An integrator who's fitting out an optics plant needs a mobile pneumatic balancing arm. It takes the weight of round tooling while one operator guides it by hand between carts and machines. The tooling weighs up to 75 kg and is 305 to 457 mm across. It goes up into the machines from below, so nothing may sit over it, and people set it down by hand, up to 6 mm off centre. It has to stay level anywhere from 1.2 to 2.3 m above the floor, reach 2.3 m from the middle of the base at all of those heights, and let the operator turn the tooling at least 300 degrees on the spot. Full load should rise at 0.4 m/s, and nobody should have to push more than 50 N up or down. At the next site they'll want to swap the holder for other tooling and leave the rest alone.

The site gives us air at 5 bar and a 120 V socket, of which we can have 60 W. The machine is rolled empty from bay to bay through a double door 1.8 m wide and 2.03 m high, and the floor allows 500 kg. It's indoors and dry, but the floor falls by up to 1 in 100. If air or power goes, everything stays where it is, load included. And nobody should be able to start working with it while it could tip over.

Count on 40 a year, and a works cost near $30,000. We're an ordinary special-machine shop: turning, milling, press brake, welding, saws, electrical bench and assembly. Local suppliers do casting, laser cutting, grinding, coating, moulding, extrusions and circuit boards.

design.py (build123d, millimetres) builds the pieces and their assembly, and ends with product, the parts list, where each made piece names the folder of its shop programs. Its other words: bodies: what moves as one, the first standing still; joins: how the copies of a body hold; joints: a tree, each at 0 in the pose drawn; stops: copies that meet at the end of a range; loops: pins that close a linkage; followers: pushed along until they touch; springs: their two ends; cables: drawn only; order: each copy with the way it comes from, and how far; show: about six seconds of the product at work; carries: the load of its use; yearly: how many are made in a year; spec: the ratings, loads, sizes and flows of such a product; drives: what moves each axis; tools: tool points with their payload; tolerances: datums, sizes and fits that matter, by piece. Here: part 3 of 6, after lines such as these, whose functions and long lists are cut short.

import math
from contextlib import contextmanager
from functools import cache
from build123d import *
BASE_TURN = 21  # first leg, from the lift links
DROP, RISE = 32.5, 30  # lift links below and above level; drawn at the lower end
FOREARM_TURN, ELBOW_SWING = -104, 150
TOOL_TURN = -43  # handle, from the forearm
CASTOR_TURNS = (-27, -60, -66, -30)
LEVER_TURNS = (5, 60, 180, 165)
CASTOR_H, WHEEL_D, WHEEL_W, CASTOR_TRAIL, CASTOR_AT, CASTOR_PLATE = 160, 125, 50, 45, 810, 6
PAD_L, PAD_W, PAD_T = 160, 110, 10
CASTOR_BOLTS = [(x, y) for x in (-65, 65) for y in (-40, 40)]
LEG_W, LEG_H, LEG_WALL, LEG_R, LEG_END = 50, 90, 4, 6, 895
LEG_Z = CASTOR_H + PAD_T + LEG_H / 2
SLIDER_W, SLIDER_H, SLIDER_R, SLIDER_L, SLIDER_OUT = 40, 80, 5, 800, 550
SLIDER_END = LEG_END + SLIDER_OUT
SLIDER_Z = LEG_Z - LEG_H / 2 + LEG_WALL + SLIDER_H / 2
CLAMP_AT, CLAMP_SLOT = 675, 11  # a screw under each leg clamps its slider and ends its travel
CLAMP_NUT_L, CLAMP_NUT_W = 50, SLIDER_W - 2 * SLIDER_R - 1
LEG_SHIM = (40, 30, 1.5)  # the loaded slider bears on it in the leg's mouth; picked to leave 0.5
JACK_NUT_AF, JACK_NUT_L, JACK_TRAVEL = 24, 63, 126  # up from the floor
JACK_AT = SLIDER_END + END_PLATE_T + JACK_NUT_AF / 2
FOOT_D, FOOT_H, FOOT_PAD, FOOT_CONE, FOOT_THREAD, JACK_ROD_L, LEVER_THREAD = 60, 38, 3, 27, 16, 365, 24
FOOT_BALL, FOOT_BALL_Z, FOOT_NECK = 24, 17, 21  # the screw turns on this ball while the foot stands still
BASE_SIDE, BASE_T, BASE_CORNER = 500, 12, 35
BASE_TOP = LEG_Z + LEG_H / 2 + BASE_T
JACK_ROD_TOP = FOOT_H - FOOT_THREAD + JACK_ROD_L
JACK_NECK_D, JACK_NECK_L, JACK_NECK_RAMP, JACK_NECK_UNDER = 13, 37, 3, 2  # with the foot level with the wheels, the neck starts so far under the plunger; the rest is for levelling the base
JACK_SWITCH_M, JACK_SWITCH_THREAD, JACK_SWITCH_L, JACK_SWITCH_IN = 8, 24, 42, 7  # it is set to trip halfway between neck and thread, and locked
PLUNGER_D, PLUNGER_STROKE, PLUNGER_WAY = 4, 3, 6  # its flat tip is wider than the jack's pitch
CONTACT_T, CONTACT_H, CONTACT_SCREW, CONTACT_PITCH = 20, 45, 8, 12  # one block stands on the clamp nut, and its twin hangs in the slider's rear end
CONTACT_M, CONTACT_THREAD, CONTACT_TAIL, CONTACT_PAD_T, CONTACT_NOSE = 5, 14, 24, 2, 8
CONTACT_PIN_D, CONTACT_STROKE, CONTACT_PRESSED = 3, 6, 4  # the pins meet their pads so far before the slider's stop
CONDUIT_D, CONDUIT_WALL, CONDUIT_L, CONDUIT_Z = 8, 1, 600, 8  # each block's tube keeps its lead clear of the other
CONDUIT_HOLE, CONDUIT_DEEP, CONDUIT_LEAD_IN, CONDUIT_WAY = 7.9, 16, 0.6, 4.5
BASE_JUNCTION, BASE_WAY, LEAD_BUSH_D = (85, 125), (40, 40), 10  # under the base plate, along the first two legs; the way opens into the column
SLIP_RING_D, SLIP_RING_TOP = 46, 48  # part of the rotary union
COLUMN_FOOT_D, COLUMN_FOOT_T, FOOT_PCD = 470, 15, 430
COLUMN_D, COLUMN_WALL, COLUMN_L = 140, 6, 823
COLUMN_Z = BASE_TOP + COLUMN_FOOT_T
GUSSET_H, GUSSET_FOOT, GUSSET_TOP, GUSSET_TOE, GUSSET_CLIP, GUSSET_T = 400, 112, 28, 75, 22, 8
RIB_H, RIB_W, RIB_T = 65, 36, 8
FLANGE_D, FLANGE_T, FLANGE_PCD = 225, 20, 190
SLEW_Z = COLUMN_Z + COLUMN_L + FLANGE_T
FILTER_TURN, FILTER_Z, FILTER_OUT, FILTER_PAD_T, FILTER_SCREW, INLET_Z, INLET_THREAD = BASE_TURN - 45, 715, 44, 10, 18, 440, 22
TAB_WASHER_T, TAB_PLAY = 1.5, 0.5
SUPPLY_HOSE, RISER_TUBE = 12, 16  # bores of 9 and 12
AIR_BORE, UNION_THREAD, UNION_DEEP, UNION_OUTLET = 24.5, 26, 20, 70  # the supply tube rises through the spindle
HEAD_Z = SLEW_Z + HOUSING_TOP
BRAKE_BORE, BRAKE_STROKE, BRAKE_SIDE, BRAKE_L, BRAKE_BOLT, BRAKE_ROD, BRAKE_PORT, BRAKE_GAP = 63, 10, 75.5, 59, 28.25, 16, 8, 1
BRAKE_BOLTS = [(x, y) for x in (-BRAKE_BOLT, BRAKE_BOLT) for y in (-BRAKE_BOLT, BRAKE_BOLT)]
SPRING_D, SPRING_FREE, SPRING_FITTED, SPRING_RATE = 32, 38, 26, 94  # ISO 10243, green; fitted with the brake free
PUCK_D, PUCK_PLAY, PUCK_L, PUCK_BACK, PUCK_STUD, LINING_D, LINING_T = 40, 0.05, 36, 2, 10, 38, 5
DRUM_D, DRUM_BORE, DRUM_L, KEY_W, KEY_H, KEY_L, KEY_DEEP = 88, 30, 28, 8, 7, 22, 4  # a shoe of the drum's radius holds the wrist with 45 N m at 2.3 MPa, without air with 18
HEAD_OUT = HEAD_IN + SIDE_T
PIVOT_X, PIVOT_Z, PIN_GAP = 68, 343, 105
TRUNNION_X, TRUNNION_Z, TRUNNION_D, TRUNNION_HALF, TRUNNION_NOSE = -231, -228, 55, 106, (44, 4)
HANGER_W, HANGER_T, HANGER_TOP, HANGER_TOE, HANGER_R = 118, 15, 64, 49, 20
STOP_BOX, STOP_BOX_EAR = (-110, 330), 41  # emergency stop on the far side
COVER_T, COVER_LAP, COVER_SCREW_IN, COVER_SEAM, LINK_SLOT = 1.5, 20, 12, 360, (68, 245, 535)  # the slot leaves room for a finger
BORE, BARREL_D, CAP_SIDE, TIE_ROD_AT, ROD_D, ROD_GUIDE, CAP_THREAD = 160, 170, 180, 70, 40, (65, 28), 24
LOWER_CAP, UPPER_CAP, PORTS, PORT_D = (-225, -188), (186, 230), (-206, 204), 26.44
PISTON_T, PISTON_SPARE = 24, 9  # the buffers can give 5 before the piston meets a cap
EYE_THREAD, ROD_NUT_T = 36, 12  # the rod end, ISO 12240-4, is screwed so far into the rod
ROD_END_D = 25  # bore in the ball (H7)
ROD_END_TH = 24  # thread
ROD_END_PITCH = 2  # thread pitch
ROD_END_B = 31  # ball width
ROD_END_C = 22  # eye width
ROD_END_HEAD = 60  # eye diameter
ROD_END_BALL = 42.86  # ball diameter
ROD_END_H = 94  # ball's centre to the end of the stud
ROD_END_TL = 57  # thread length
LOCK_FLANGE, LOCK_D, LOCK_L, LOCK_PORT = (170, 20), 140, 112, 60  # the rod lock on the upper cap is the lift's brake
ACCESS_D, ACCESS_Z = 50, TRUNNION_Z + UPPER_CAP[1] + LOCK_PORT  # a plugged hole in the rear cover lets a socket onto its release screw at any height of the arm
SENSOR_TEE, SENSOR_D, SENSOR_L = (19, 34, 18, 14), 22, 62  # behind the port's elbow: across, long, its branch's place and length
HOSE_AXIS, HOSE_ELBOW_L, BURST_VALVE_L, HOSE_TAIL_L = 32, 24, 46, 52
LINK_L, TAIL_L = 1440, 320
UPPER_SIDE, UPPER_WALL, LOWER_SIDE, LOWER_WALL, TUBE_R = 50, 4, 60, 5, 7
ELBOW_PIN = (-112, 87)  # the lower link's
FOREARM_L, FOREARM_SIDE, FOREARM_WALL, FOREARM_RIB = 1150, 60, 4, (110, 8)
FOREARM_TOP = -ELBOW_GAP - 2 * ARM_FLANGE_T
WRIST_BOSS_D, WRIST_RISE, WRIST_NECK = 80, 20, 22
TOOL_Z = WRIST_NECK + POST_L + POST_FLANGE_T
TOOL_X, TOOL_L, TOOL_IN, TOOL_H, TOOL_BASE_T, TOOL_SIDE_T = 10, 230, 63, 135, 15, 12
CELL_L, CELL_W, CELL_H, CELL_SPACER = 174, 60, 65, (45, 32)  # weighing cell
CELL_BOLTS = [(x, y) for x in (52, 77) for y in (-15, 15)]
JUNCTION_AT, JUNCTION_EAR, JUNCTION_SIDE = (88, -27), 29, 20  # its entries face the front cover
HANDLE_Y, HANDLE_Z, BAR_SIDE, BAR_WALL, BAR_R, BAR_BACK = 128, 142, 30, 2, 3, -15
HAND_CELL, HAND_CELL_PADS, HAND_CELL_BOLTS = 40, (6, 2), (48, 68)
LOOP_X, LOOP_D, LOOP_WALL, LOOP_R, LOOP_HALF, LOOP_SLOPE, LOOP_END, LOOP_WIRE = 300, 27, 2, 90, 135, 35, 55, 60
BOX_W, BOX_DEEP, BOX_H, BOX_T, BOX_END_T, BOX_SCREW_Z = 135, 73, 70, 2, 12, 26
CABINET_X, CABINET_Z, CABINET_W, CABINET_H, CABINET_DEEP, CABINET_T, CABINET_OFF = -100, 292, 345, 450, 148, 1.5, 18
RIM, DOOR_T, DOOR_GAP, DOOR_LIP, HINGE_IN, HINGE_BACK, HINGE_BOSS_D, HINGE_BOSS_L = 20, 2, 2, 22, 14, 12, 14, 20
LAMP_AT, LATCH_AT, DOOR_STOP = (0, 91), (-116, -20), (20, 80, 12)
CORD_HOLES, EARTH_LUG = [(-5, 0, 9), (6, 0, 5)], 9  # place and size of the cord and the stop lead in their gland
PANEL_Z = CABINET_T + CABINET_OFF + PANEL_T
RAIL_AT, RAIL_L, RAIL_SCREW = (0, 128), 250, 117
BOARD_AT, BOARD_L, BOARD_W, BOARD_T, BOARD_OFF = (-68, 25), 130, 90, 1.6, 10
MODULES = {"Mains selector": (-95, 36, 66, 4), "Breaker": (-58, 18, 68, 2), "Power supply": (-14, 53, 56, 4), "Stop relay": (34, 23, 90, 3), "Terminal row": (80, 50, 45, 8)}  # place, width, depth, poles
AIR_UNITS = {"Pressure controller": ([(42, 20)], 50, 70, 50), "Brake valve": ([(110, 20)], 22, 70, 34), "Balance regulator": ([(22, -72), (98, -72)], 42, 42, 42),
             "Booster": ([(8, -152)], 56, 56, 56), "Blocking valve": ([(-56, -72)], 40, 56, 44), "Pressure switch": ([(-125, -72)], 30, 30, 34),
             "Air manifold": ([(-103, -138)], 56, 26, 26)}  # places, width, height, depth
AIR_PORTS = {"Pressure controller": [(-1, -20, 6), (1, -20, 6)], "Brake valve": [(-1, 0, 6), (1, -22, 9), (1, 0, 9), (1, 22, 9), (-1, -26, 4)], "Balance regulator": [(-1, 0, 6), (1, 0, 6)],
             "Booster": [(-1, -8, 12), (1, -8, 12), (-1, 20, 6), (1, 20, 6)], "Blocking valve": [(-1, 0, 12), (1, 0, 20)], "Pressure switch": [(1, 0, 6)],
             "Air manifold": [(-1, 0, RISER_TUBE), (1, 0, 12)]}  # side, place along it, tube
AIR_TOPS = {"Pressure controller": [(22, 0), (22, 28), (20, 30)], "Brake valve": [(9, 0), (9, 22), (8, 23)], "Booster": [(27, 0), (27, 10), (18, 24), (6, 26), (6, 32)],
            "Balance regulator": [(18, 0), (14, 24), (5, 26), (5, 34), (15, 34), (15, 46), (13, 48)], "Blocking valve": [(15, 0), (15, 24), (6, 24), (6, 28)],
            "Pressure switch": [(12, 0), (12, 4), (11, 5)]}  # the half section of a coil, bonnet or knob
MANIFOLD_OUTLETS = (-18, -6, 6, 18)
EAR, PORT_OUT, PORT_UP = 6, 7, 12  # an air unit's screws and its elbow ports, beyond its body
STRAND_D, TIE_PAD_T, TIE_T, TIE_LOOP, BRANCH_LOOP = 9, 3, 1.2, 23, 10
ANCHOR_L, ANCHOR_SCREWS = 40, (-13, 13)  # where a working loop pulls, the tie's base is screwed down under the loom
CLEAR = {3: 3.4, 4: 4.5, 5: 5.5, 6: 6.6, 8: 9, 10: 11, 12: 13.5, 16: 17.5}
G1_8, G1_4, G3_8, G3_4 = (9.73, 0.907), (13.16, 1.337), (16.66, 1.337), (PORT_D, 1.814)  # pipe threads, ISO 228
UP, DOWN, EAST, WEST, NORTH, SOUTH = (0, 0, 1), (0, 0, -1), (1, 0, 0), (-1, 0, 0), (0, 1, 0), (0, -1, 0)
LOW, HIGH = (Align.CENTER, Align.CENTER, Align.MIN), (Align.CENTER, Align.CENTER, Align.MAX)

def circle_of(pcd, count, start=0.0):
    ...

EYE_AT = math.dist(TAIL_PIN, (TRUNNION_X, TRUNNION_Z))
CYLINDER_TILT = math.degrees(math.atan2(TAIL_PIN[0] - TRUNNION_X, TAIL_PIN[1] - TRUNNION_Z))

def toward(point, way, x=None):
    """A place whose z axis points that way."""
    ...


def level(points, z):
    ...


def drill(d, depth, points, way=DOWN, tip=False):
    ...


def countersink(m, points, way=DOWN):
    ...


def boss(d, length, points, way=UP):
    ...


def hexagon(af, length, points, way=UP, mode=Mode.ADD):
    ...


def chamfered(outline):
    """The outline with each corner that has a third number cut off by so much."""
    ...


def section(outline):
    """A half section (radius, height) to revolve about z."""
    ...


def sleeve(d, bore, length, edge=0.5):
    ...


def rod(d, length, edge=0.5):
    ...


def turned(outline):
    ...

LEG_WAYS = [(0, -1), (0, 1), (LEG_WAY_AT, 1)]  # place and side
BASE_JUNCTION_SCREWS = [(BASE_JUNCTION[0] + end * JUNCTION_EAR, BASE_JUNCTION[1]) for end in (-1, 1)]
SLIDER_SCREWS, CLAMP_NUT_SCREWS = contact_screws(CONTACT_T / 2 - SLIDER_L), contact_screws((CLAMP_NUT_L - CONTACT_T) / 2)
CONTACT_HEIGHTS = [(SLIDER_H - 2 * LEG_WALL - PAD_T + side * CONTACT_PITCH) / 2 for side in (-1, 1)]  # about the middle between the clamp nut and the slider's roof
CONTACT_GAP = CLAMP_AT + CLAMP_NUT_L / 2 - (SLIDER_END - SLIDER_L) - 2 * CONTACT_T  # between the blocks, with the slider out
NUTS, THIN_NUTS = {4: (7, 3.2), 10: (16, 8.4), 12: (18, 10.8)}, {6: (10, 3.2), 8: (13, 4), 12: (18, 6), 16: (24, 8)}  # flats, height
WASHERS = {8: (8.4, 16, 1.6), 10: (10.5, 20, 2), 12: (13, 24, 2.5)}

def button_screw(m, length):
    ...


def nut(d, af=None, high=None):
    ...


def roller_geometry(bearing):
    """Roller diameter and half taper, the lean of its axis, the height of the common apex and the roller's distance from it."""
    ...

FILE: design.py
@cache
def taper_cone(bearing, corner=1):
    bore, _, width, _, _, count = bearing
    d, half, lean, apex, far = roller_geometry(bearing)
    low, high, long = 0.13 * width, 0.81 * width, 0.62 * width
    r_low, r_high = ((z - apex) * math.tan(lean - half) + 0.3 for z in (low, high))
    with BuildPart() as cone:
        revolve(section([(bore / 2, 0), (r_low + 0.1 * d, 0), (r_low, low), (r_high, high), (r_high + 0.3 * d, high + 0.5), (r_high + 0.3 * d, width), (bore / 2, width, corner)]), Axis.Z)
        with Locations(*[Rot(0, 0, 360 * k / count) * Pos(0, 0, apex) * Rot(0, math.degrees(lean), 0) * Pos(0, 0, far) for k in range(count)]):
            Cone((far - long / 2) * math.tan(half), (far + long / 2) * math.tan(half), long)
    return cone.part


def ball_rows(bearing):
    bore, od, width, rows = bearing
    return (bore + od) / 4, 0.135 * (od - bore) if rows == 1 else 0.125 * (od - bore), [width / 2] if rows == 1 else [0.31 * width, 0.69 * width]


@cache
def ball_outer(bearing):
    bore, od, width, _ = bearing
    mean, r, rows = ball_rows(bearing)
    land, lip = mean + 0.65 * r, mean - 0.65 * r + 0.1
    with BuildPart() as outer:
        with BuildSketch(Plane.XZ):
            Polygon(*chamfered([(land, 0), (od / 2, 0, 1), (od / 2, width, 1), (land, width), (land, width - 0.5), (lip, width - 0.5), (lip, width - 1.7), (land, width - 1.7),
                                (land, 1.7), (lip, 1.7), (lip, 0.5), (land, 0.5)]), align=None)  # with its two seals
            with Locations(*[(mean, z) for z in rows]):
                Circle(r + 0.05, mode=Mode.SUBTRACT)
        revolve(axis=Axis.Z)
    return outer.part


@cache
def ball_inner(bearing):
    bore, _, width, _ = bearing
    mean, r, rows = ball_rows(bearing)
    with BuildPart() as inner:
        revolve(section(sleeve(2 * mean - 1.3 * r, bore, width, 0.6)), Axis.Z)
        with Locations(*[Location((x, y, z)) for z in rows for x, y in circle_of(2 * mean, 10, 18)]):
            Sphere(r)
    return inner.part


@cache
def shaft_seal(size):
    d, od, w = size
    r, h = d / 2, (od - d) / 2
    case = [(0.93, 0), (1, 0.1), (1, 0.9), (0.93, 1), (0.76, 1), (0.72, 0.95), (0.72, 0.28)]
    lip = [(0.3, 0.28), (0.25, 0.42), (0.4, 0.62), (0.36, 0.88), (0.3, 0.95), (0.23, 0.95), (0, 0.72), (0.205, 0.28), (0.22, 0)]
    return turned([(r + a * h, b * w) for a, b in case] + [(r + a * w, b * w) for a, b in lip])


@cache
def bearing_nut(size):
    d, od, high, slot, _ = size
    with BuildPart() as piece:
        revolve(section([(d / 2, 0), (od / 2 - 4, 0), (od / 2, 2.5), (od / 2, high, 0.5), (d / 2, high)]), Axis.Z)
        with PolarLocations(od / 2, 4):
            Box(5, slot, high, align=LOW, mode=Mode.SUBTRACT)
    return piece.part


@cache
def tab_washer(size):
    d, od, _, slot, tab = size
    with BuildPart() as washer:
        with BuildSketch():
            Circle(od / 2 - 4)
            with PolarLocations(od / 2 - 3, 13):
                Rectangle(6, slot - 0.5)
            Circle(d / 2 + 0.1, mode=Mode.SUBTRACT)
            with Locations((d / 2, 0)):
                Rectangle(2 * tab, slot - 0.2)
        extrude(amount=TAB_WASHER_T)
    return washer.part


def make_key():
    with BuildPart() as key:
        with BuildSketch():
            SlotOverall(KEY_L, KEY_W)
        extrude(amount=KEY_H)
    return key.part


# ---- Castors and jacks ----
RACE_D, AXLE_D, AXLE_Z = 76, 12, WHEEL_D / 2 - CASTOR_H


def make_castor_plate():
    with BuildPart() as plate:
        with BuildSketch():
            RectangleRounded(PAD_L - 6, PAD_W - 6, 10)
        extrude(amount=-CASTOR_PLATE)
        drill(CLEAR[10], CASTOR_PLATE, level(CASTOR_BOLTS, 0))
        revolve(section([(0, -CASTOR_PLATE), (RACE_D / 2 + 5, -CASTOR_PLATE), (RACE_D / 2, -14), (10, -14), (10, -26), (15, -26), (15, -30), (0, -30)]), Axis.Z)  # race and king pin
    return plate.part


def make_castor_fork():
    inside = WHEEL_W / 2 + 4
    with BuildPart() as fork:
        with BuildSketch(Plane.XZ):
            Polygon((-27, -20), (CASTOR_TRAIL - 19, AXLE_Z - 11), (CASTOR_TRAIL + 21, AXLE_Z + 6), (30, -20), align=None)
            with Locations((CASTOR_TRAIL, AXLE_Z)):
                Circle(22)
        extrude(amount=inside + 5, both=True)
        Box(4 * WHEEL_D, 2 * inside, 4 * WHEEL_D, mode=Mode.SUBTRACT)
        revolve(section([(10.05, -14.05), (RACE_D / 2 + 2, -14.05), (RACE_D / 2 + 8, -19), (RACE_D / 2 + 8, -25.95), (10.05, -25.95)]), Axis.Z)
        boss(AXLE_D, 2 * inside + 28, [(CASTOR_TRAIL, -inside - 14, AXLE_Z)], NORTH)
        for side in (-1, 1):
            hexagon(19, 8, [(CASTOR_TRAIL, side * (inside + 5), AXLE_Z)], (0, side, 0))
    return fork.part


def make_castor_wheel():
    rim, half = WHEEL_D / 2 - 12, WHEEL_W / 2
    side = [(AXLE_D / 2 + 0.05, half + 3.8), (18, half + 3.8), (20, 6), (rim - 7, 6), (rim - 5, half), (rim, half)]
    return turned(side + [(r, -z) for r, z in side[::-1]])


def make_castor_tyre():
    with BuildPart() as tyre:
        with BuildSketch(Plane.XZ) as tread:
            with Locations((WHEEL_D / 2 - 6, 0)):
                Rectangle(12, WHEEL_W)
            fillet(tread.vertices().group_by(Axis.X)[-1], 7)
        revolve(axis=Axis.Z)
    return tyre.part


def make_jack_foot():
    with BuildPart() as foot:
        revolve(section([(0, FOOT_PAD), (FOOT_D / 2, FOOT_PAD, 0.5), (FOOT_D / 2, 3 * FOOT_PAD), (15, FOOT_CONE), (0, FOOT_CONE)]), Axis.Z)
        with Locations((0, 0, FOOT_BALL_Z)):
            Sphere(FOOT_BALL / 2 + 0.02, mode=Mode.SUBTRACT)
        drill(FOOT_NECK + 1, FOOT_H, [(0, 0, FOOT_BALL_Z)], UP)
    return foot.part


def make_foot_pad():
    return turned(rod(FOOT_D - 1, FOOT_PAD))


def make_foot_ball():
    af, high = 24, FOOT_H - FOOT_CONE - 1
    with BuildPart() as ball:
        add(Pos(0, 0, FOOT_H - high) * nut(16, af, high))
        boss(FOOT_NECK, FOOT_H - high - FOOT_BALL_Z, [(0, 0, FOOT_BALL_Z)])
        with Locations((0, 0, FOOT_BALL_Z)):
            Sphere(FOOT_BALL / 2)
        drill(16, FOOT_THREAD + 1, [(0, 0, FOOT_H)])
    return ball.part


def make_jack_lever():
    with BuildPart() as lever:
        revolve(section([(0, 0), (11, 0, 1), (11, 26), (13, 28), (13, 45, 3), (8.5, 45), (8.5, 48, 1), (0, 48)]), Axis.Z)  # hub and cap
        hexagon(24, 16, [(0, 0, 10)])
        with Locations(toward((0, 0, 36), (10, 0, 1))):
            Cone(8, 4.5, 92, align=LOW)
            with Locations((0, 0, 95)):
                Sphere(9)
        drill(16, LEVER_THREAD + 2, [(0, 0, 0)], UP)
    return lever.part


PLUNGER_OUT = JACK_AT - JACK_NECK_D / 2 - SLIDER_END - JACK_SWITCH_IN


def make_jack_switch():
    """Its plunger leaves z = 0 along +z."""
    with BuildPart() as switch:
        revolve(section([(0, -JACK_SWITCH_L), (3, -JACK_SWITCH_L), (JACK_SWITCH_M / 2, -JACK_SWITCH_THREAD - 10), (JACK_SWITCH_M / 2, 0, 0.6), (0, 0)]), Axis.Z)
        hexagon(10, 10, [(0, 0, -JACK_SWITCH_THREAD)], DOWN)
        drill(PLUNGER_D + 0.05, 2 * PLUNGER_D + PLUNGER_STROKE, [(0, 0, 0)])
    return switch.part


def make_jack_plunger():
    return turned([(0, -2 * PLUNGER_D), (PLUNGER_D / 2, -2 * PLUNGER_D), (PLUNGER_D / 2, PLUNGER_OUT, 0.5), (0, PLUNGER_OUT)])


def contact_stud(head):
    """It seats on z = 0; its solder tail stands out behind the block."""
    hexagon(8, head, [(0, 0, 0)])
    revolve(section([(0, -CONTACT_TAIL), (1.5, -CONTACT_TAIL), (1.5, -CONTACT_THREAD), (CONTACT_M / 2, -CONTACT_THREAD, 0.5), (CONTACT_M / 2, 0), (0, 0)]), Axis.Z)


def make_contact_pad():
    with BuildPart() as pad:
        contact_stud(CONTACT_PAD_T)
    return pad.part


def make_contact_barrel():
    with BuildPart() as barrel:
        contact_stud(CONTACT_NOSE)
        drill(CONTACT_PIN_D + 0.05, CONTACT_NOSE + CONTACT_STROKE, [(0, 0, CONTACT_NOSE)])
    return barrel.part


def make_contact_pin():
    tip = CONTACT_GAP - CONTACT_PAD_T
    return turned([(0, -CONTACT_PRESSED), (CONTACT_PIN_D / 2, -CONTACT_PRESSED), (CONTACT_PIN_D / 2, tip, 0.5), (0, tip)])


def make_tube_plug():  # its ribs are 1 wider when free; drawn as pressed in
    inner = FOREARM_SIDE - 2 * FOREARM_WALL
    with BuildPart() as plug:
        with BuildSketch():
            RectangleRounded(FOREARM_SIDE, FOREARM_SIDE, TUBE_R)
        extrude(amount=4)
        with BuildSketch():
            RectangleRounded(inner - 4, inner - 4, 2)
        extrude(amount=-16)
        with BuildSketch(*[Plane.XY.offset(z) for z in (-5, -10, -15)]):
            RectangleRounded(inner + 0.08, inner + 0.08, TUBE_R - FOREARM_WALL + 0.04)
        extrude(amount=1.2)
        Box(inner - 8, inner - 8, 16, align=HIGH, mode=Mode.SUBTRACT)
    return plug.part


# ---- Air cylinders ----
TIE_RODS = [(x, y) for x in (-TIE_ROD_AT, TIE_ROD_AT) for y in (-TIE_ROD_AT, TIE_ROD_AT)]
ROD_TIP = EYE_AT - ROD_END_H + EYE_THREAD


def make_lift_cylinder():
    with BuildPart() as cylinder:
        for low, high in (LOWER_CAP, UPPER_CAP):
            with BuildSketch(Plane.XY.offset(low)):
                RectangleRounded(CAP_SIDE, CAP_SIDE, 10)
            extrude(amount=high - low)
        boss(BARREL_D, UPPER_CAP[0] - LOWER_CAP[1], [(0, 0, LOWER_CAP[1])])
        boss(*ROD_GUIDE, [(0, 0, UPPER_CAP[1])])
        boss(16, UPPER_CAP[0] - LOWER_CAP[0] + 20, level(TIE_RODS, LOWER_CAP[0] - 20))
        hexagon(24, 14, level(TIE_RODS, LOWER_CAP[0]), DOWN)
        drill(BORE, UPPER_CAP[0] - LOWER_CAP[1], [(0, 0, UPPER_CAP[0])])
        drill(ROD_D + 0.1, 100, [(0, 0, UPPER_CAP[0])], UP)
        drill(16, CAP_THREAD, level(TIE_RODS, UPPER_CAP[1]))
        drill(PORT_D, 18, [(-CAP_SIDE / 2, 0, z) for z in PORTS], EAST)
        drill(16, 40, [(-CAP_SIDE / 2, 0, z) for z in PORTS], EAST)
        drill(16, 20, [(-58, 0, PORTS[0])], UP)
        drill(16, 20, [(-58, 0, PORTS[1])])
    return cylinder.part


def make_cylinder_trunnion():
    with BuildPart() as trunnion:
        with BuildSketch():
            RectangleRounded(196, 2 * TRUNNION_HALF, 24)
        extrude(amount=31, both=True)
        chamfer(trunnion.edges().group_by(Axis.Z)[0] + trunnion.edges().group_by(Axis.Z)[-1], 2)
        with Locations(Rot(90, 0, 0), Rot(-90, 0, 0)):
            with Locations((0, 0, TRUNNION_HALF)):
                Cylinder(TRUNNION_D / 2, HEAD_OUT + HANGER_T - TRUNNION_HALF - 1, align=LOW)
                Cylinder(TRUNNION_NOSE[0] / 2, HEAD_OUT + HANGER_T - TRUNNION_HALF + TRUNNION_NOSE[1], align=LOW)
        chamfer(trunnion.edges().group_by(Axis.Y)[0] + trunnion.edges().group_by(Axis.Y)[-1], 1.5)
        for side in (-1, 1):
            drill(6, 3, [(0, side * (HEAD_OUT + HANGER_T + TRUNNION_NOSE[1]), 0)], (0, -side, 0), tip=True)
        drill(BARREL_D, 80, [(0, 0, 40)])
        drill(16, 80, level(TIE_RODS, 40))
    return trunnion.part


def make_piston_rod():
    top, floor, r = UPPER_CAP[0] - PISTON_SPARE, ROD_TIP - EYE_THREAD - 4, BORE / 2 - 0.05
    low = top - PISTON_T
    return turned([(0, low), (r - 1, low), (r - 1, low + 3), (r, low + 3), (r, low + 9), (r - 1, low + 9), (r - 1, top - 9), (r, top - 9), (r, top - 3), (r - 1, top - 3), (r - 1, top),
                   (ROD_D / 2, top), (ROD_D / 2, ROD_TIP, 1.5), (ROD_END_TH / 2, ROD_TIP), (ROD_END_TH / 2, floor), (0, floor)])


def make_rod_end_body():
    with BuildPart() as body:
        with Locations(Location((0, 0, 0), (90, 0, 0))):
            Cylinder(ROD_END_HEAD / 2, ROD_END_C)
        fillet(body.edges().filter_by(GeomType.CIRCLE), ROD_END_C * 0.15)
        with BuildSketch(Plane.XZ):  # half of the neck and stud, turned about z
            with BuildLine():
                Polyline((0, -ROD_END_BALL / 4 - ROD_END_HEAD / 4), (ROD_END_TH * 0.58, -ROD_END_BALL / 4 - ROD_END_HEAD / 4), (ROD_END_TH * 0.56, -ROD_END_HEAD / 2 - ROD_END_PITCH), (ROD_END_TH / 2, ROD_END_TL - ROD_END_H), (ROD_END_TH / 2, ROD_END_PITCH - ROD_END_H), (ROD_END_TH / 2 - ROD_END_PITCH * 0.7, -ROD_END_H), (0, -ROD_END_H), close=True)
            make_face()
        revolve(axis=Axis.Z)
        with Locations(Location((0, ROD_END_C / 2, 0), (90, 0, 0)), Location((0, -ROD_END_C / 2, 0), (90, 0, 0))):
            Cylinder(ROD_END_BALL * 0.35 + ROD_END_HEAD * 0.15, ROD_END_C * 0.1, mode=Mode.SUBTRACT)  # the race lies a little below the eye's faces
        Sphere(ROD_END_BALL / 2 + 0.03, mode=Mode.SUBTRACT)
    return body.part


def make_rod_end_ball():
    with BuildPart() as ball:
        Sphere(ROD_END_BALL / 2)
        Box(ROD_END_BALL, ROD_END_B, ROD_END_BALL, mode=Mode.INTERSECT)
        with Locations(Location((0, 0, 0), (90, 0, 0))):
            Cylinder(ROD_END_D / 2, ROD_END_B, mode=Mode.SUBTRACT)
    return ball.part


def make_rod_lock():
    side, t = LOCK_FLANGE
    with BuildPart() as lock:
        with BuildSketch():
            RectangleRounded(side, side, 10)
        extrude(amount=t)
        revolve(section([(0, t), (LOCK_D / 2, t), (LOCK_D / 2, LOCK_L - 16, 2), (45, LOCK_L - 16), (45, LOCK_L, 2), (0, LOCK_L)]), Axis.Z)
        drill(ROD_D + 0.1, LOCK_L, [(0, 0, LOCK_L)])
        drill(ROD_GUIDE[0] + 0.1, ROD_GUIDE[1] + 1, [(0, 0, 0)], UP)
        drill(CLEAR[16], t, level(TIE_RODS, t))
        drill(9.73, 7.5, [(0, -LOCK_D / 2, LOCK_PORT)], NORTH)
        hexagon(19, 10, [(2 - LOCK_D / 2, 0, LOCK_PORT)], WEST)  # the release screw faces the rear cover
    return lock.part


PISTON_ROOM = (18, BRAKE_L - 18)


def make_brake_cylinder():
    """Its front face lies on z = 0, the rod points down and the ports face +y."""
    with BuildPart() as body:
        for z, side, high in ((0, BRAKE_SIDE, 16), (16, BRAKE_SIDE - 1, BRAKE_L - 32), (BRAKE_L - 16, BRAKE_SIDE, 16)):
            with BuildSketch(Plane.XY.offset(z)):
                RectangleRounded(side, side, 6)
            extrude(amount=high)
        drill(6.8, BRAKE_L, level(BRAKE_BOLTS, BRAKE_L))
        drill(BRAKE_ROD + 0.1, PISTON_ROOM[0], [(0, 0, 0)], UP)
        drill(BRAKE_BORE, PISTON_ROOM[1] - PISTON_ROOM[0], [(0, 0, PISTON_ROOM[1])])
        drill(9.73, 7.5, [(0, BRAKE_SIDE / 2, z) for z in (BRAKE_PORT, BRAKE_L - BRAKE_PORT)], SOUTH)
    return body.part


def make_brake_rod():
    tip, piston, r = -SPRING_FITTED - PUCK_STUD, PISTON_ROOM[0] + BRAKE_STROKE, BRAKE_BORE / 2 - 0.05
    return turned([(0, tip), (5, tip, 1), (5, -SPRING_FITTED), (BRAKE_ROD / 2, -SPRING_FITTED, 0.5), (BRAKE_ROD / 2, piston), (r, piston), (r, PISTON_ROOM[1]), (0, PISTON_ROOM[1])])


# ---- Air fittings; each seats on z = 0 with its thread pointing down ----
@cache
def push_elbow(thread, length, tube, tee=False, bulkhead=False):
    with BuildPart() as elbow:
        hexagon(thread + 3, 5, [(0, 0, 0)])
        boss(thread, length, [(0, 0, 0)], DOWN)
        boss(tube + 6, 1.5 * tube + 10, [(0, 0, 0)])
        for side in (1, -1) if tee else (1,):
            boss(tube + 5, tube + 12, [(0, 0, tube + 7)], (side, 0, 0))
            boss(tube + 7, 2, [(side * (tube + 12), 0, tube + 7)], (side, 0, 0))
            drill(tube, 10, [(side * (tube + 14), 0, tube + 7)], (-side, 0, 0))
        if bulkhead:
            drill(RISER_TUBE, length - 4, [(0, 0, -length)], UP)
    return elbow.part


def make_hose_elbow():
    with BuildPart() as elbow:
        boss(PORT_D, 15, [(0, 0, 0)], DOWN)
        with Locations((-16, 0, 0)):
            Box(HOSE_ELBOW_L + 16, 32, HOSE_AXIS + 16, align=(Align.MIN, Align.CENTER, Align.MIN))
        chamfer(elbow.edges().filter_by(Axis.Y).group_by(Axis.X)[0].sort_by(Axis.Z)[-1], 6)
        drill(PORT_D, 15, [(HOSE_ELBOW_L, 0, HOSE_AXIS)], WEST)
        drill(13.16, 10, [(-3, -16, HOSE_AXIS)], NORTH)  # for the pressure sensor and the bleed valve
    return elbow.part


def make_burst_valve():
    with BuildPart() as valve:
        boss(PORT_D, 14, [(0, 0, 0)], DOWN)
        boss(29, BURST_VALVE_L, [(0, 0, 0)])
        hexagon(32, 16, [(0, 0, 4), (0, 0, BURST_VALVE_L - 16)])
        drill(PORT_D, 15, [(0, 0, BURST_VALVE_L)])
    return valve.part


def make_hose_tail():
    with BuildPart() as tail:
        boss(PORT_D, 14, [(0, 0, 0)], DOWN)
        hexagon(27, 10, [(0, 0, 0)])
        crimps = [p for z in (20, 30, 40) for p in ((13, z), (12.4, z + 1), (12.4, z + 3), (13, z + 4))]
        revolve(section([(0, 10), (13, 10), *crimps, (13, HOSE_TAIL_L, 0.5), (0, HOSE_TAIL_L)]), Axis.Z)
        drill(20, 36, [(0, 0, HOSE_TAIL_L)])
    return tail.part


def make_bleed_valve():
    with BuildPart() as valve:
        hexagon(17, 14, [(0, 0, 0)])
        revolve(section([(0, -9), (6.58, -9), (6.58, 14), (3, 14), (3, 22), (9, 22, 0.5), (9, 30, 0.5), (0, 30)]), Axis.Z)
    return valve.part


def make_sensor_tee():
    side, length, branch, out = SENSOR_TEE
    with BuildPart() as tee:
        Box(side, side, length, align=LOW)
        boss(G1_4[0], 9, [(0, 0, 0)], DOWN)
        boss(side - 1, out, [(0, 0, branch)], EAST)
        drill(G1_4[0], 10, [(0, 0, length)])
        drill(G1_4[0], 10, [(out, 0, branch)], WEST)
        drill(6, length, [(0, 0, -9)], UP)
        drill(6, out, [(out, 0, branch)], WEST)
    return tee.part


def make_pressure_sensor():
    with BuildPart() as sensor:
        hexagon(SENSOR_D, 10, [(0, 0, 0)])
        revolve(section([(0, -9), (G1_4[0] / 2, -9), (G1_4[0] / 2, 10), (SENSOR_D / 2 - 1, 10), (SENSOR_D / 2 - 1, 40, 1), (7.5, 40), (7.5, SENSOR_L - 8), (4, SENSOR_L), (0, SENSOR_L)]), Axis.Z)  # with its M12 plug
    return sensor.part


def make_silencer():
    with BuildPart() as silencer:
        hexagon(30, 6, [(0, 0, 0)])
        revolve(section([(0, -14), (PORT_D / 2, -14), (PORT_D / 2, 6), (9, 18), (0, 18)]), Axis.Z)
    return silencer.part


def make_union_stem():
    with BuildPart() as stem:
        revolve(section([(RISER_TUBE / 2, -16), (UNION_THREAD / 2, -16, 1), (UNION_THREAD / 2, 18), (9, 18), (9, 34), (12, 34), (12, 40), (9, 40), (9, 48), (6, 48), (6, 2), (RISER_TUBE / 2, 2)]), Axis.Z)
        add(nut(UNION_THREAD, 30, 18))
    return stem.part


def make_union_body():
    with BuildPart() as body:
        revolve(section([(9.05, 18.1), (SLIP_RING_D / 2, 18.1, 1), (SLIP_RING_D / 2, SLIP_RING_TOP, 1), (17, SLIP_RING_TOP), (17, UNION_OUTLET + 12, 2),
                         (0, UNION_OUTLET + 12), (0, 48.1), (9.05, 48.1), (9.05, 40.05), (12.05, 40.05), (12.05, 33.95), (9.05, 33.95)]), Axis.Z)
        boss(RISER_TUBE + 6, 20, [(10, 0, UNION_OUTLET)], EAST)
        drill(RISER_TUBE, 12, [(30, 0, UNION_OUTLET)], WEST)
    return body.part


def make_filter_bracket():
    """x points away from the column; its shelf lies on z = 0."""
    with BuildPart() as bracket:
        with Locations((1, 0, 0)):
            Box(2, 54, 34, align=LOW)
        with BuildSketch():
            Rectangle(FILTER_OUT, 54, align=(Align.MIN, Align.CENTER))
            with Locations((FILTER_OUT, 0)):
                Circle(27)
                Circle(18.2, mode=Mode.SUBTRACT)
        extrude(amount=2)
        drill(CLEAR[6], 2, [(2, y, 20) for y in (-FILTER_SCREW, FILTER_SCREW)], WEST)
    return bracket.part


def make_filter_regulator():
    with BuildPart() as body:
        with BuildSketch():
            RectangleRounded(53, 53, 7)
        extrude(amount=-58)
        revolve(section([(0, 10), (18, 10), (18, 0), (25, -1), (25, -74), (22, -76), (22, -150), (16, -166), (7, -168), (7, -186), (0, -186)]), Axis.Z)  # bonnet, bowl and drain
        boss(38, 14, [(26, 0, -32)], EAST)  # gauge
        for side in (-1, 1):
            drill(G3_8[0], 12, [(0, side * 26.5, -32)], (0, -side, 0))
    return body.part


def make_filter_knob():
    with BuildPart() as knob:
        revolve(section([(0, 10), (16, 10), (16, 52, 2), (0, 52)]), Axis.Z)
        with Locations(*level(circle_of(33, 12), 18)):
            Cylinder(1.5, 34, align=LOW, mode=Mode.SUBTRACT)
    return knob.part


VALVE_STEM, VALVE_BALL, VALVE_BORE, VALVE_VENT = (44, 0, 20), 17, 10, 3
VALVE_STEM_D, VALVE_PLAY = 9, 0.2  # warm and damp, the stem swells by 0.08 and the ball by 0.15; the valve's own seals close the rest


def make_ball_valve():
    """An elbow and a mini ball valve, which lets out along +x; shut, it vents that side."""
    with BuildPart() as valve:
        boss(G3_8[0], 10, [(0, 0, 0)], DOWN)
        boss(20, 30, [(0, 0, 0)])
        hexagon(17, 18, [(4, 0, 20)], EAST)
        hexagon(21, 42, [(22, 0, 20)], EAST)
        boss(19, 20, [(64, 0, 20)], EAST)
        boss(14, 18, [VALVE_STEM], NORTH)
        drill(VALVE_STEM_D, 18, [VALVE_STEM], NORTH)
        drill(VALVE_BORE, 30 + VALVE_BORE / 2, [(0, 0, -10)], UP)
        drill(VALVE_BORE, 84, [(84, 0, 20)], WEST)
        with Locations(VALVE_STEM):
            Sphere(VALVE_BALL / 2, mode=Mode.SUBTRACT)
        drill(VALVE_VENT, VALVE_BALL, [VALVE_STEM], UP)
        drill(SUPPLY_HOSE, 14, [(84, 0, 20)], WEST)
    return valve.part


def make_valve_lever():
    with BuildPart() as lever:
        with BuildSketch(Plane.XZ.offset(-20)):
            with Locations((66, 20)):
                SlotOverall(60, 14)
        extrude(amount=-5)
        boss(VALVE_STEM_D - VALVE_PLAY, 20, [VALVE_STEM], NORTH)
        with Locations(VALVE_STEM):
            Sphere((VALVE_BALL - VALVE_PLAY) / 2)
        drill(VALVE_BORE, 84, [(84, 0, 20)], WEST)
        drill(VALVE_VENT, VALVE_BALL, [VALVE_STEM])
    return lever.part


def make_air_plug():
    """Its hose enters at z = 0."""
    return turned([(0, 12), (SUPPLY_HOSE / 2, 12), (SUPPLY_HOSE / 2, 0), (9, 0), (9, 22), (6, 22), (6, 29), (4.5, 31), (4.5, 34), (6, 36), (6, 41), (4, 44), (0, 44)])


# ---- Load cells ----
def bending_beam(width, height, bolts, m, rise):
    """A single-point cell along x: fixed at -x from below, loaded at +x from above."""
    with BuildPart() as cell:
        Box(CELL_L, width, height, align=LOW)
        with BuildSketch(Plane.XZ):
            with Locations((0, height / 2)):
                Rectangle(0.5 * height, 0.45 * height)
                with GridLocations(0.5 * height, 1, 2, 1):
                    SlotOverall(0.76 * height, 0.36 * height, rotation=90)
        extrude(amount=width, both=True, mode=Mode.SUBTRACT)
        for side, z, way, pad in ((-1, 0, DOWN, rise[0]), (1, height, UP, rise[1])):
            if pad:
                with Locations(toward((side * (CELL_L / 2 - 27), 0, z), way, EAST)):
                    Box(54, width, pad, align=LOW)
            drill(m, 20, [(side * x, y, z + way[2] * pad) for x, y in bolts], (0, 0, -way[2]))
    return cell.part


def make_weighing_cell():
    return bending_beam(CELL_W, CELL_H, CELL_BOLTS, 8, (0, 0))


def make_handle_cell():
    return bending_beam(HAND_CELL, HAND_CELL, [(x, 0) for x in HAND_CELL_BOLTS], 6, HAND_CELL_PADS)


# ---- Electrical and air units; each stands on z = 0 ----
def eared(width, height, depth):
    with BuildSketch() as body:
        RectangleRounded(width, height, 3)
    extrude(body.sketch, depth)
    with BuildSketch() as ears:
        SlotCenterToCenter(height + 2 * EAR, 12, rotation=90)
    extrude(ears.sketch, 4)
    drill(CLEAR[4], 4, [(0, end * (height / 2 + EAR), 4) for end in (-1, 1)])


def air_unit(name):
    _, width, height, depth = AIR_UNITS[name]
    with BuildPart() as unit:
        eared(width, height, depth)
        if top := AIR_TOPS.get(name):
            revolve(section([(0, depth), *[(r, depth + z) for r, z in top], (0, depth + top[-1][1])]), Axis.Z)
        else:
            drill(6, 8, [(x, 0, depth) for x in MANIFOLD_OUTLETS])
        for side, along, tube in AIR_PORTS[name]:
            elbow = (side * (width / 2 + PORT_OUT), along, depth / 2 + PORT_UP)
            boss(tube + 4, PORT_UP + 8, [elbow], DOWN)
            boss(7, PORT_OUT, [(side * width / 2, along, depth / 2)], (side, 0, 0))
            drill(tube, min(tube + 4, 18), [elbow])
    return unit.part


def make_junction_block():
    with BuildPart() as block:
        eared(JUNCTION_SIDE, 2 * (JUNCTION_EAR - EAR), JUNCTION_SIDE)
        drill(3.5, 10, [(JUNCTION_SIDE / 2, 7 * k - 17.5, z) for z in (7, 14) for k in range(6)], WEST)
    return block.part


def make_rail():
    with BuildPart() as rail:
        with BuildSketch(Plane.YZ):
            half = [(13.5, 0), (13.5, 6.5), (17.5, 6.5), (17.5, 7.5), (12.5, 7.5), (12.5, 1)]
            Polygon(*half, *[(-y, z) for y, z in half[::-1]], align=None)
        extrude(amount=RAIL_L / 2, both=True)
        drill(5.2, 1, [(end * RAIL_SCREW, 0, 1) for end in (-1, 1)])
    return rail.part


def poles(name):
    """A rail module's push-in terminals: the lower row from the left, then the upper."""
    _, width, depth, count = MODULES[name]
    return [(width * ((k + 0.5) / count - 0.5), 34 * end, depth - 18) for end in (-1, 1) for k in range(count)]


def rail_module(name):
    _, width, depth, _ = MODULES[name]
    with BuildPart() as module:
        with BuildSketch(Plane.YZ):
            half = [(19, 3), (19, 22), (20.5, 22), (20.5, 3), (44, 3), (44, depth - 18), (23, depth - 18), (23, depth)]
            clip = [(18, 3), (17, 5.5), (17, 6.4), (17.6, 6.4), (17.6, 22), (16.5, 22), (16.5, 7.5)]  # springs over the rail's lip
            Polygon(*half, *[(-y, z) for y, z in half[::-1] + clip], *clip[::-1], align=None)
        extrude(amount=width / 2 - 0.2, both=True)
        drill(4.5, 5, poles(name))
        with Locations((0, 0, depth)):
            Box(width / 2, 9, 5, align=LOW)
    return module.part


def make_board_post():
    with BuildPart() as post:
        hexagon(5.5, BOARD_OFF, [(0, 0, 0)])
        boss(3, 6, [(0, 0, 0)], DOWN)
        drill(3, 7, [(0, 0, BOARD_OFF)])
    return post.part


@cache
def grommet(hole, wall):
    r = hole / 2
    return turned([(r - 3, -2), (r + 4, -2, 1), (r + 4, 0), (r, 0), (r, wall), (r + 4, wall), (r + 4, wall + 2, 1), (r - 3, wall + 2)])


def make_access_plug():
    r = ACCESS_D / 2
    return turned([(0, -2), (r + 4, -2, 1), (r + 4, 0), (r, 0), (r, COVER_T), (r + 2, COVER_T), (r + 2, COVER_T + 2, 1.5), (r - 3, COVER_T + 2), (r - 3, 0), (0, 0)])


def make_pilot_lamp():
    with BuildPart() as lamp:
        revolve(section([(0, -42), (9, -42), (9, -16), (11, -16), (11, 0), (15, 0), (15, 8, 1), (12, 8), (0, 8)]), Axis.Z)
    return lamp.part


def make_lamp_lens():
    with BuildPart() as lens:
        boss(23, 10, [(0, 0, 8)])
        fillet(lens.edges().group_by(Axis.Z)[-1], 8)
    return lens.part


def make_latch_body():
    with BuildPart() as body:
        with BuildSketch():
            with Locations((0, 22)):
                RectangleRounded(22, 82, 2)
        extrude(amount=4)
        chamfer(body.edges().group_by(Axis.Z)[-1], 1)
        boss(16, 12, [(0, 0, 0)], DOWN)
        drill(10.1, 20, [(0, 0, 4)])
    return body.part


LATCH_REACH = DOOR_T + DOOR_STOP[2]


def make_latch_handle():
    with BuildPart() as handle:
        with BuildSketch(Plane.XY.offset(4.1)):
            with Locations((0, 23)):
                SlotOverall(62, 14, rotation=90)
        extrude(amount=5)
        fillet(handle.edges().group_by(Axis.Z)[-1], 2.5)
        boss(10, LATCH_REACH + 4.1, [(0, 0, 4.1)], DOWN)
        with Locations((0, 0, -LATCH_REACH)):
            Box(6.8, 6.8, 2.9, align=HIGH)
        drill(4, 10, [(0, 0, -LATCH_REACH - 2.9)], UP)
        with Locations((0, 0, 9.1)):
            Box(1.2, 7, 3, align=HIGH, mode=Mode.SUBTRACT)  # key slot
    return handle.part


def make_latch_tongue():
    with BuildPart() as tongue:
        with BuildSketch():
            with Locations((-16, 0)):
                SlotOverall(50, 18)
            Rectangle(6.9, 6.9, mode=Mode.SUBTRACT)
        extrude(amount=3)
    return tongue.part


def make_hinge_screw():
    with BuildPart() as screw:
        add(button_screw(8, HINGE_BOSS_L + CABINET_T))
        boss(6, 9, [(0, 0, -HINGE_BOSS_L)], DOWN)
    return screw.part


def gland(holes):
    with BuildPart() as body:
        hexagon(40, 6, [(0, 0, 0)])
        revolve(section([(0, -11), (16, -11), (16, 6), (19, 7), (19, 20), (17, 26), (13, 28), (0, 28)]), Axis.Z)
        for x, y, d in holes:
            drill(d, 60, [(x, y, 30)])
    return body.part

def push_in_grommet(hole):
    r = hole / 2
    return turned([(r - 3, -4), (r + 0.2, -4, 0.5), (r + 0.2, 0), (r + 2, 0), (r + 2, 2, 1), (r - 3, 2)])


def make_earth_lug():
    with BuildPart() as lug:
        with BuildSketch():
            SlotCenterToCenter(EARTH_LUG, 8, rotation=90)
        extrude(amount=0.8)
        drill(4.3, 1, [(0, -EARTH_LUG / 2, 1)])
        boss(5, 10, [(0, EARTH_LUG / 2, 0)])
        drill(3, 8, [(0, EARTH_LUG / 2, 10)])
    return lug.part


def make_mains_inlet():
    with BuildPart() as inlet:
        revolve(section([(0, -22), (20, -22), (20, 0), (30, 0), (30, 4, 1), (26, 4), (26, 56, 2), (22, 56), (22, 36), (0, 36)]), Axis.Z)
    return inlet.part


def make_drop_connector():
    grips = [p for z in (66, 78, 90) for p in ((30, z), (28, z + 2), (28, z + 5), (30, z + 7))]
    return turned([(0, 36), (22, 36, 1), (22, 56), (30, 56, 2), *grips, (30, 112, 3), (0, 112)])


def make_drop_clamp():
    return turned([(0, 112), (27, 112), (27, 128, 5), (12, 134), (5, 134), (5, 120), (0, 120)])


def make_mains_plug():
    """NEMA 5-15P; its cord enters at z = 0."""
    with BuildPart() as plug:
        revolve(section([(4, 0), (12, 0, 2), (14, 12), (18, 14), (18, 48, 2), (0, 48), (0, 10), (4, 10)]), Axis.Z)
        with Locations((-6.35, 3, 48), (6.35, 3, 48)):
            Box(1.5, 6.3, 16, align=LOW)
        boss(4.8, 20, [(0, -9, 48)])
    return plug.part


def make_stop_box():
    with BuildPart() as box:
        eared(68, 2 * (STOP_BOX_EAR - EAR), 53)
        boss(20, 10, [(-34, 0, 24)], WEST)
    return box.part


def make_stop_button():
    with BuildPart() as button:
        revolve(section([(0, 53), (14, 53), (14, 72), (20, 72), (20, 84), (0, 84)]), Axis.Z)
        fillet(button.edges().group_by(Axis.Z)[-1], 6)
    return button.part


def make_brake_switch():
    """Its shoulder lies on z = 0, behind the lid."""
    with BuildPart() as switch:
        Box(30, 18, 20, align=HIGH)
        boss(12, 11, [(0, 0, 0)])
        with Locations(toward((0, 0, 9), (1, 0, 7))):
            Cone(1.8, 3, 18, align=LOW)
        with Locations((-9, 0, -20), (9, 0, -20)):
            Box(1, 6.3, 8, align=HIGH)
    return switch.part


def make_loop_bush():
    bore = LOOP_D / 2 - LOOP_WALL + 0.2
    return turned([(2, -6), (bore, -6, 0.5), (bore, 0), (LOOP_D / 2 - 0.5, 0), (LOOP_D / 2 - 0.5, 2, 1), (2, 2)])


def cable_tie(loop, corner, screwed=False):
    """Its pad lies on z = 0 and the cable runs along x."""
    middle = TIE_PAD_T + TIE_T + loop / 2
    with BuildPart() as tie:
        with BuildSketch(Plane.YZ):
            with Locations((0, middle)):
                RectangleRounded(loop + 2 * TIE_T, loop + 2 * TIE_T, corner + TIE_T)
                RectangleRounded(loop, loop, corner, mode=Mode.SUBTRACT)
            with Locations((-loop / 6, middle + loop / 2 + 3)):
                Rectangle(7, 5)
        extrude(amount=2.4, both=True)
        if screwed:
            Box(ANCHOR_L, 19, TIE_PAD_T + TIE_T, align=LOW)
            drill(CLEAR[5], TIE_PAD_T + TIE_T, [(x, 0, TIE_PAD_T + TIE_T) for x in ANCHOR_SCREWS])
            countersink(5, [(x, 0, TIE_PAD_T + TIE_T) for x in ANCHOR_SCREWS])
        else:
            Box(19, 19, TIE_PAD_T, align=LOW)
    return tie.part


# ---- Where the links stand ----
UPRIGHT, OVER = Rot(90, 0, 0), Rot(180, 0, 0)  # a flat piece stood up with its face to the front; a piece turned over
LEGS = [Rot(0, 0, BASE_TURN + 90 * k) for k in range(4)]
SLEW, HEAD = Pos(0, 0, SLEW_Z), Pos(0, 0, HEAD_Z)
LOWER = HEAD * Pos(PIVOT_X, 0, PIVOT_Z) * Rot(0, DROP, 0)
UPPER = Pos(0, 0, PIN_GAP) * LOWER
CYLINDER = HEAD * Pos(TRUNNION_X, 0, TRUNNION_Z) * Rot(0, CYLINDER_TILT, 0)
ELBOW = Pos((LOWER * Pos(LINK_L, 0, 0)).position - Vector(ELBOW_PIN[0], 0, ELBOW_PIN[1]))
FOREARM = ELBOW * Rot(0, 0, FOREARM_TURN)
WRIST = FOREARM * Pos(FOREARM_L, 0, FOREARM_TOP + WRIST_RISE)
WRIST_DOWN = WRIST * Rot(0, 180, 0)  # the elbow's parts hang here upside down
TOOL = WRIST * Rot(0, 0, TOOL_TURN)
HOUSING = TOOL * Pos(TOOL_X, 0, TOOL_Z)
LOOP = TOOL * Pos(LOOP_X, 0, HANDLE_Z) * Rot(0, LOOP_SLOPE, 0)
SWITCH_BOX = LOOP * Pos(2 * LOOP_R, 0, 0) * Rot(0, -LOOP_SLOPE, 0)
LID = SWITCH_BOX * toward((BOX_DEEP / 2, 0, 0), EAST, NORTH)
CABINET = HEAD * Pos(CABINET_X, -HEAD_OUT - CABINET_OFF, CABINET_Z) * UPRIGHT
PANEL, DOOR = CABINET * Pos(0, 0, PANEL_Z), CABINET * Pos(0, 0, CABINET_DEEP + DOOR_T)
LATCH = DOOR * Pos(*LATCH_AT)
FILTER_PAD = Rot(0, 0, FILTER_TURN) * Pos(COLUMN_D / 2, 0, FILTER_Z)
FILTER = FILTER_PAD * Pos(FILTER_PAD_T + FILTER_OUT, 0, -20)
FAR_STOP = HEAD * toward((STOP_BOX[0], HEAD_OUT, STOP_BOX[1]), NORTH, UP)
MAINS_PLUG = toward((-132, 150, 803), (5, 0, -3))
AIR_PLUG = FILTER_PAD * toward((50, 48, -222), (0, 1, 5))

# ---- The order of assembly; it also gives each copy its place and body ----
PLACES, BODIES, JOINS, STEPS, BRAKES = {}, {"base": []}, [], [[]], []


def spot(frame, point=(0, 0, 0)):
    return [round(v, 3) for v in (frame * Pos(*point)).position]


def heading(frame, way=UP):
    return [round(v, 5) + 0 for v in ((frame * Pos(*way)).position - frame.position).normalized()]


def on(frame, points, way=UP):
    return [frame * toward(p, way) for p in points]


def place(piece, body, at):
    PLACES.setdefault(piece, []).append(at)
    BODIES.setdefault(body, []).append(f"{piece}-{len(PLACES[piece])}")
    return BODIES[body][-1]


def step(copies, way, travel):
    STEPS[-1].append({"put": copies, "from": way, "travel": travel} if STEPS[-1] else {"put": copies})


def detour(frame, *moves, **more):
    """The last step's copies leave their place by these moves, in the frame's axes."""
    STEPS[-1][-1] = {"put": STEPS[-1][-1]["put"], "path": [[round(v, 2) for v in (frame * Pos(*move)).position - frame.position] for move in moves], **more}


def join(how, copies, *others):
    JOINS.extend([a, b, how] for a in copies for b in others)


def fit(piece, body, places, way=UP, travel=60, **joins):
    """Puts copies in place, each along that way of its own axes; weld=[...] and the like join them to other copies."""
    places = places if isinstance(places, list) else [places]
    copies = [place(piece, body, at) for at in places]
    for direction in dict.fromkeys(tuple(heading(at, way)) for at in places):
        step([c for c, at in zip(copies, places) if tuple(heading(at, way)) == direction], list(direction), travel)
    for how, others in joins.items():
        join(how, copies, *others)
    return copies


def fit_unit(at, parts, way=UP, travel=60):
    """The parts of one bought unit, as (piece, body) or (piece, body, place in the unit)."""
    copies = [place(piece, body, at * inside[0] if inside else at) for piece, body, *inside in parts]
    step(copies, heading(at, way), travel)
    return copies


def screws(kind, m, length, body, places, washer=False):
    if washer:
        fit(f"Washer M{m}", body, places, travel=20)
        places = [at * Pos(0, 0, WASHERS[m][2]) for at in places]
    return fit(f"{kind} M{m}x{length}", body, places, travel=length + 10)


@contextmanager
def aside(name, way=UP, travel=200):
    """What is fitted within is built aside, and then brought in that way."""
    STEPS.append([])
    yield
    STEPS[0].insert(sum("group" in s for s in STEPS[0]), {"group": name, "steps": STEPS.pop()})
    if any("put" in s for s in STEPS[-1]):
        step(["@" + name], list(way), travel)
    else:
        STEPS[-1].append({"put": ["@" + name]})


def both_sides(frame, points, half):
    return [frame * toward((x, side * half, z), (0, side, 0)) for side in (-1, 1) for x, z in points]


SOCKET, BUTTON, SUNK = "Socket screw", "Button screw", "Countersunk screw"

# Base: MIG-welded cross, castors, sliding legs and jacks
CONTACT_BLOCKS = (Pos(CLAMP_AT + CLAMP_NUT_L / 2 - CONTACT_T, 0, SLIDER_Z - SLIDER_H / 2 + LEG_WALL + PAD_T) * Rot(0, 0, 180),  # on the clamp nut, and in the slider
                  Pos(SLIDER_END - SLIDER_L + CONTACT_T, 0, SLIDER_Z + SLIDER_H / 2 - LEG_WALL) * OVER)
JACK_SWITCH, BASE_UNDER = toward((SLIDER_END + JACK_SWITCH_IN, 0, SLIDER_Z), EAST), LEGS[0] * Pos(0, 0, BASE_TOP - BASE_T)
BASE_BLOCK = BASE_UNDER * toward((*BASE_JUNCTION, 0), DOWN, SOUTH)


def contact_block(body, at):
    """A block with its conduit pressed in; gives the seats of its two contacts."""
    block = fit("Contact block", body, at)
    fit("Leg conduit", body, on(at, [(-CONDUIT_DEEP, 0, CONDUIT_Z)], EAST), travel=30, press=block)
    return on(at, [(0, 0, z) for z in CONTACT_HEIGHTS], EAST)


with aside("cross"):
    cross = fit("Long leg", "base", LEGS[0] * Pos(0, 0, LEG_Z))
    cross += fit("Short leg", "base", [LEGS[k] * Pos(0, 0, LEG_Z) for k in (1, 3)], EAST, weld=cross)
    fit("Base plate", "base", Pos(0, 0, BASE_TOP - BASE_T) * Rot(0, 0, BASE_TURN + 45), weld=cross)
    for leg, tube in zip(LEGS, (0, 1, 0, 2)):
        fit("Castor pad", "base", leg * Pos(CASTOR_AT, 0, CASTOR_H), DOWN, weld=[cross[tube]])
        fit("Leg shim", "base", leg * Pos(LEG_END - LEG_SHIM[0] / 2, 0, LEG_Z + LEG_H / 2 - LEG_WALL - LEG_SHIM[2]), EAST, weld=[cross[tube]])
for x, side in LEG_WAYS:  # those in the middle go in on a stick, through the short legs
    fit("Leg grommet", "base", LEGS[0] * toward((x, side * LEG_W / 2, LEG_Z), (0, side, 0)), travel=20 if x else LEG_END, press=cross[:1])
fit("Lead bush", "base", on(BASE_UNDER, level([BASE_WAY], 0), DOWN), travel=15, press=["Base plate-1"])
fit("Junction block", "base", BASE_BLOCK)
screws(SOCKET, 4, 12, "base", on(BASE_UNDER, level(BASE_JUNCTION_SCREWS, -4), DOWN))
for k, leg in enumerate(LEGS, 1):
    seat, swivel = leg * Pos(CASTOR_AT, 0, CASTOR_H), Rot(0, 0, CASTOR_TURNS[k - 1] - BASE_TURN - 90 * (k - 1))
    axle = swivel * Pos(CASTOR_TRAIL, 0, AXLE_Z) * UPRIGHT
    fit_unit(seat, [("Castor plate", "base"), ("Castor fork", f"castor {k}", swivel), ("Castor wheel", f"wheel {k}", axle), ("Castor tyre", f"wheel {k}", axle)], DOWN)
    screws(BUTTON, 10, 30, "base", on(seat, level(CASTOR_BOLTS, PAD_T)))
    for side in (-1, 1):
        fit("Lock nut M10", "base", on(seat, [(x, y, -CASTOR_PLATE) for x, y in CASTOR_BOLTS if side * y > 0], DOWN))
        detour(seat, (0, 0, -15), (0, 100 * side, 0))
    tip, jack = leg * Pos(SLIDER_END, 0, SLIDER_Z), leg * Pos(JACK_AT, 0, 0)
    with aside(f"leg {k}", heading(leg, EAST), LEG_END):
        slider = fit("Sliding leg", f"leg {k}", tip)
        end = fit("Leg end plate", f"leg {k}", tip * toward((0, 0, 0), EAST, NORTH), weld=slider)
        fit("Jack nut", f"leg {k}", jack * Pos(0, 0, SLIDER_Z - JACK_NUT_L / 2) * Rot(0, 0, 90), SOUTH, weld=end)
        fit("Jack screw", f"jack {k}", jack * Pos(0, 0, JACK_ROD_TOP), travel=260)
        with aside(f"jack switch {k}", heading(leg, WEST), SLIDER_L + 30):  # set and locked through the slider, with long slotted sockets
            fit_unit(leg * JACK_SWITCH, [("Jack switch", f"leg {k}"), ("Jack plunger", f"plunger {k}")])
            fit("Thin nut M8", f"leg {k}", leg * JACK_SWITCH * Pos(0, 0, -JACK_SWITCH_IN) * OVER, DOWN, 30)
        with aside(f"clamp nut {k}", heading(leg, WEST), 90):
            for n, at in enumerate(contact_block("base", leg * CONTACT_BLOCKS[0]), 2 * k - 1):
                fit_unit(at, [("Contact barrel", "base"), ("Contact pin", f"contact {n}")], travel=35)
            clamp = leg * Pos(CLAMP_AT, 0, SLIDER_Z - SLIDER_H / 2 + LEG_WALL)
            fit("Leg clamp nut", "base", clamp, DOWN, 20)
            screws(SUNK, 4, 20, "base", on(clamp, level(CLAMP_NUT_SCREWS, 0), DOWN))
        with aside(f"contact pads {k}", heading(leg, WEST), 2 * CONDUIT_L):
            fit("Contact pad", f"leg {k}", contact_block(f"leg {k}", leg * CONTACT_BLOCKS[1]), travel=35)
        screws(SUNK, 4, 12, f"leg {k}", on(tip, level(SLIDER_SCREWS, SLIDER_H / 2)))
    screws(SOCKET, 10, 20, "base", on(leg, [(CLAMP_AT, 0, LEG_Z - LEG_H / 2)], DOWN), washer=True)
    fit("Thin nut M16", f"jack {k}", jack * Pos(0, 0, JACK_ROD_TOP - LEVER_THREAD - THIN_NUTS[16][1]))
    _, foot, pad = fit_unit(jack, [("Foot ball", f"jack {k}"), ("Jack foot", f"foot {k}"), ("Foot pad", f"foot {k}")], DOWN)  # with threadlocker
    join("glue", [pad], foot)
    fit("Jack lever", f"jack {k}", Pos(spot(jack, (0, 0, JACK_ROD_TOP - LEVER_THREAD))) * Rot(0, 0, LEVER_TURNS[k - 1]))

# Column, MIG-welded
with aside("column"):
    foot = fit("Column foot", "base", LEGS[0] * Pos(0, 0, BASE_TOP))
    column = fit("Column", "base", Pos(0, 0, COLUMN_Z) * Rot(0, 0, FILTER_TURN), weld=foot)
    flange = fit("Column flange", "base", LEGS[0] * Pos(0, 0, SLEW_Z - FLANGE_T), weld=column)
    fit("Gusset", "base", [leg * Pos(COLUMN_D / 2, GUSSET_T / 2, COLUMN_Z) * UPRIGHT for leg in LEGS], EAST, 200, weld=foot + column)
    fit("Flange rib", "base", [Rot(0, 0, BASE_TURN + 30 + 60 * k) * Pos(COLUMN_D / 2, RIB_T / 2, SLEW_Z - FLANGE_T) * UPRIGHT for k in range(6)], EAST, weld=column + flange)
    fit("Filter pad", "base", FILTER_PAD * toward((0, 0, 0), EAST, NORTH), weld=column)
screws("Hex bolt", 12, 35, "base", on(LEGS[0], level(circle_of(FOOT_PCD, 8, 22.5), COLUMN_Z)), washer=True)
screws(SOCKET, 10, 35, "base", on(LEGS[0], level(circle_of(FOOT_PCD, 8), BASE_TOP + 35)))
COLUMN_INLET = Rot(0, 0, FILTER_TURN) * toward((COLUMN_D / 2, 0, INLET_Z), EAST, (0, -1, 2))
fit("Column inlet elbow", "base", COLUMN_INLET, travel=30)  # the tube is drawn out through the hole and pushed into it first, and so at the union
fit("Filter bracket", "base", FILTER * Pos(-FILTER_OUT, 0, 0), EAST)
screws(SOCKET, 6, 10, "base", on(FILTER_PAD, [(FILTER_PAD_T + 2, y, 0) for y in (-FILTER_SCREW, FILTER_SCREW)], EAST))
fit_unit(FILTER, [("Filter regulator", "base"), ("Filter knob", "base")], DOWN)
fit("Filter nut", "base", FILTER * Pos(0, 0, 2))
BALL_VALVE, FILTER_INLET = FILTER * toward((0, -26.5, -32), SOUTH, DOWN), FILTER * toward((0, 26.5, -32), NORTH, (3, 0, -1))
fit_unit(BALL_VALVE, [("Ball valve", "base"), ("Valve lever", "valve lever")], travel=15)
fit("Filter elbow", "base", FILTER_INLET, travel=15)


def bearing_pair(name, body, housing, frame, spindle, bearing, backs, ends):
    """Two taper roller bearings back to back on a spacer, greased for life, and a seal in each end of their housing."""
    fit(name + " spacer", spindle, frame * Pos(0, 0, backs[0] + bearing[2]), travel=140)
    for at in (Pos(0, 0, backs[0] + bearing[2]) * OVER, Pos(0, 0, backs[1] - bearing[2])):
        join("press", fit_unit(frame * at, [(name + " cup", body), (name + " cone", spindle)])[:1], *housing)
    fit(name + " seal", body, [frame * Pos(0, 0, ends[0] + 0.5), frame * Pos(0, 0, ends[1] - 0.5) * OVER], DOWN, press=housing)
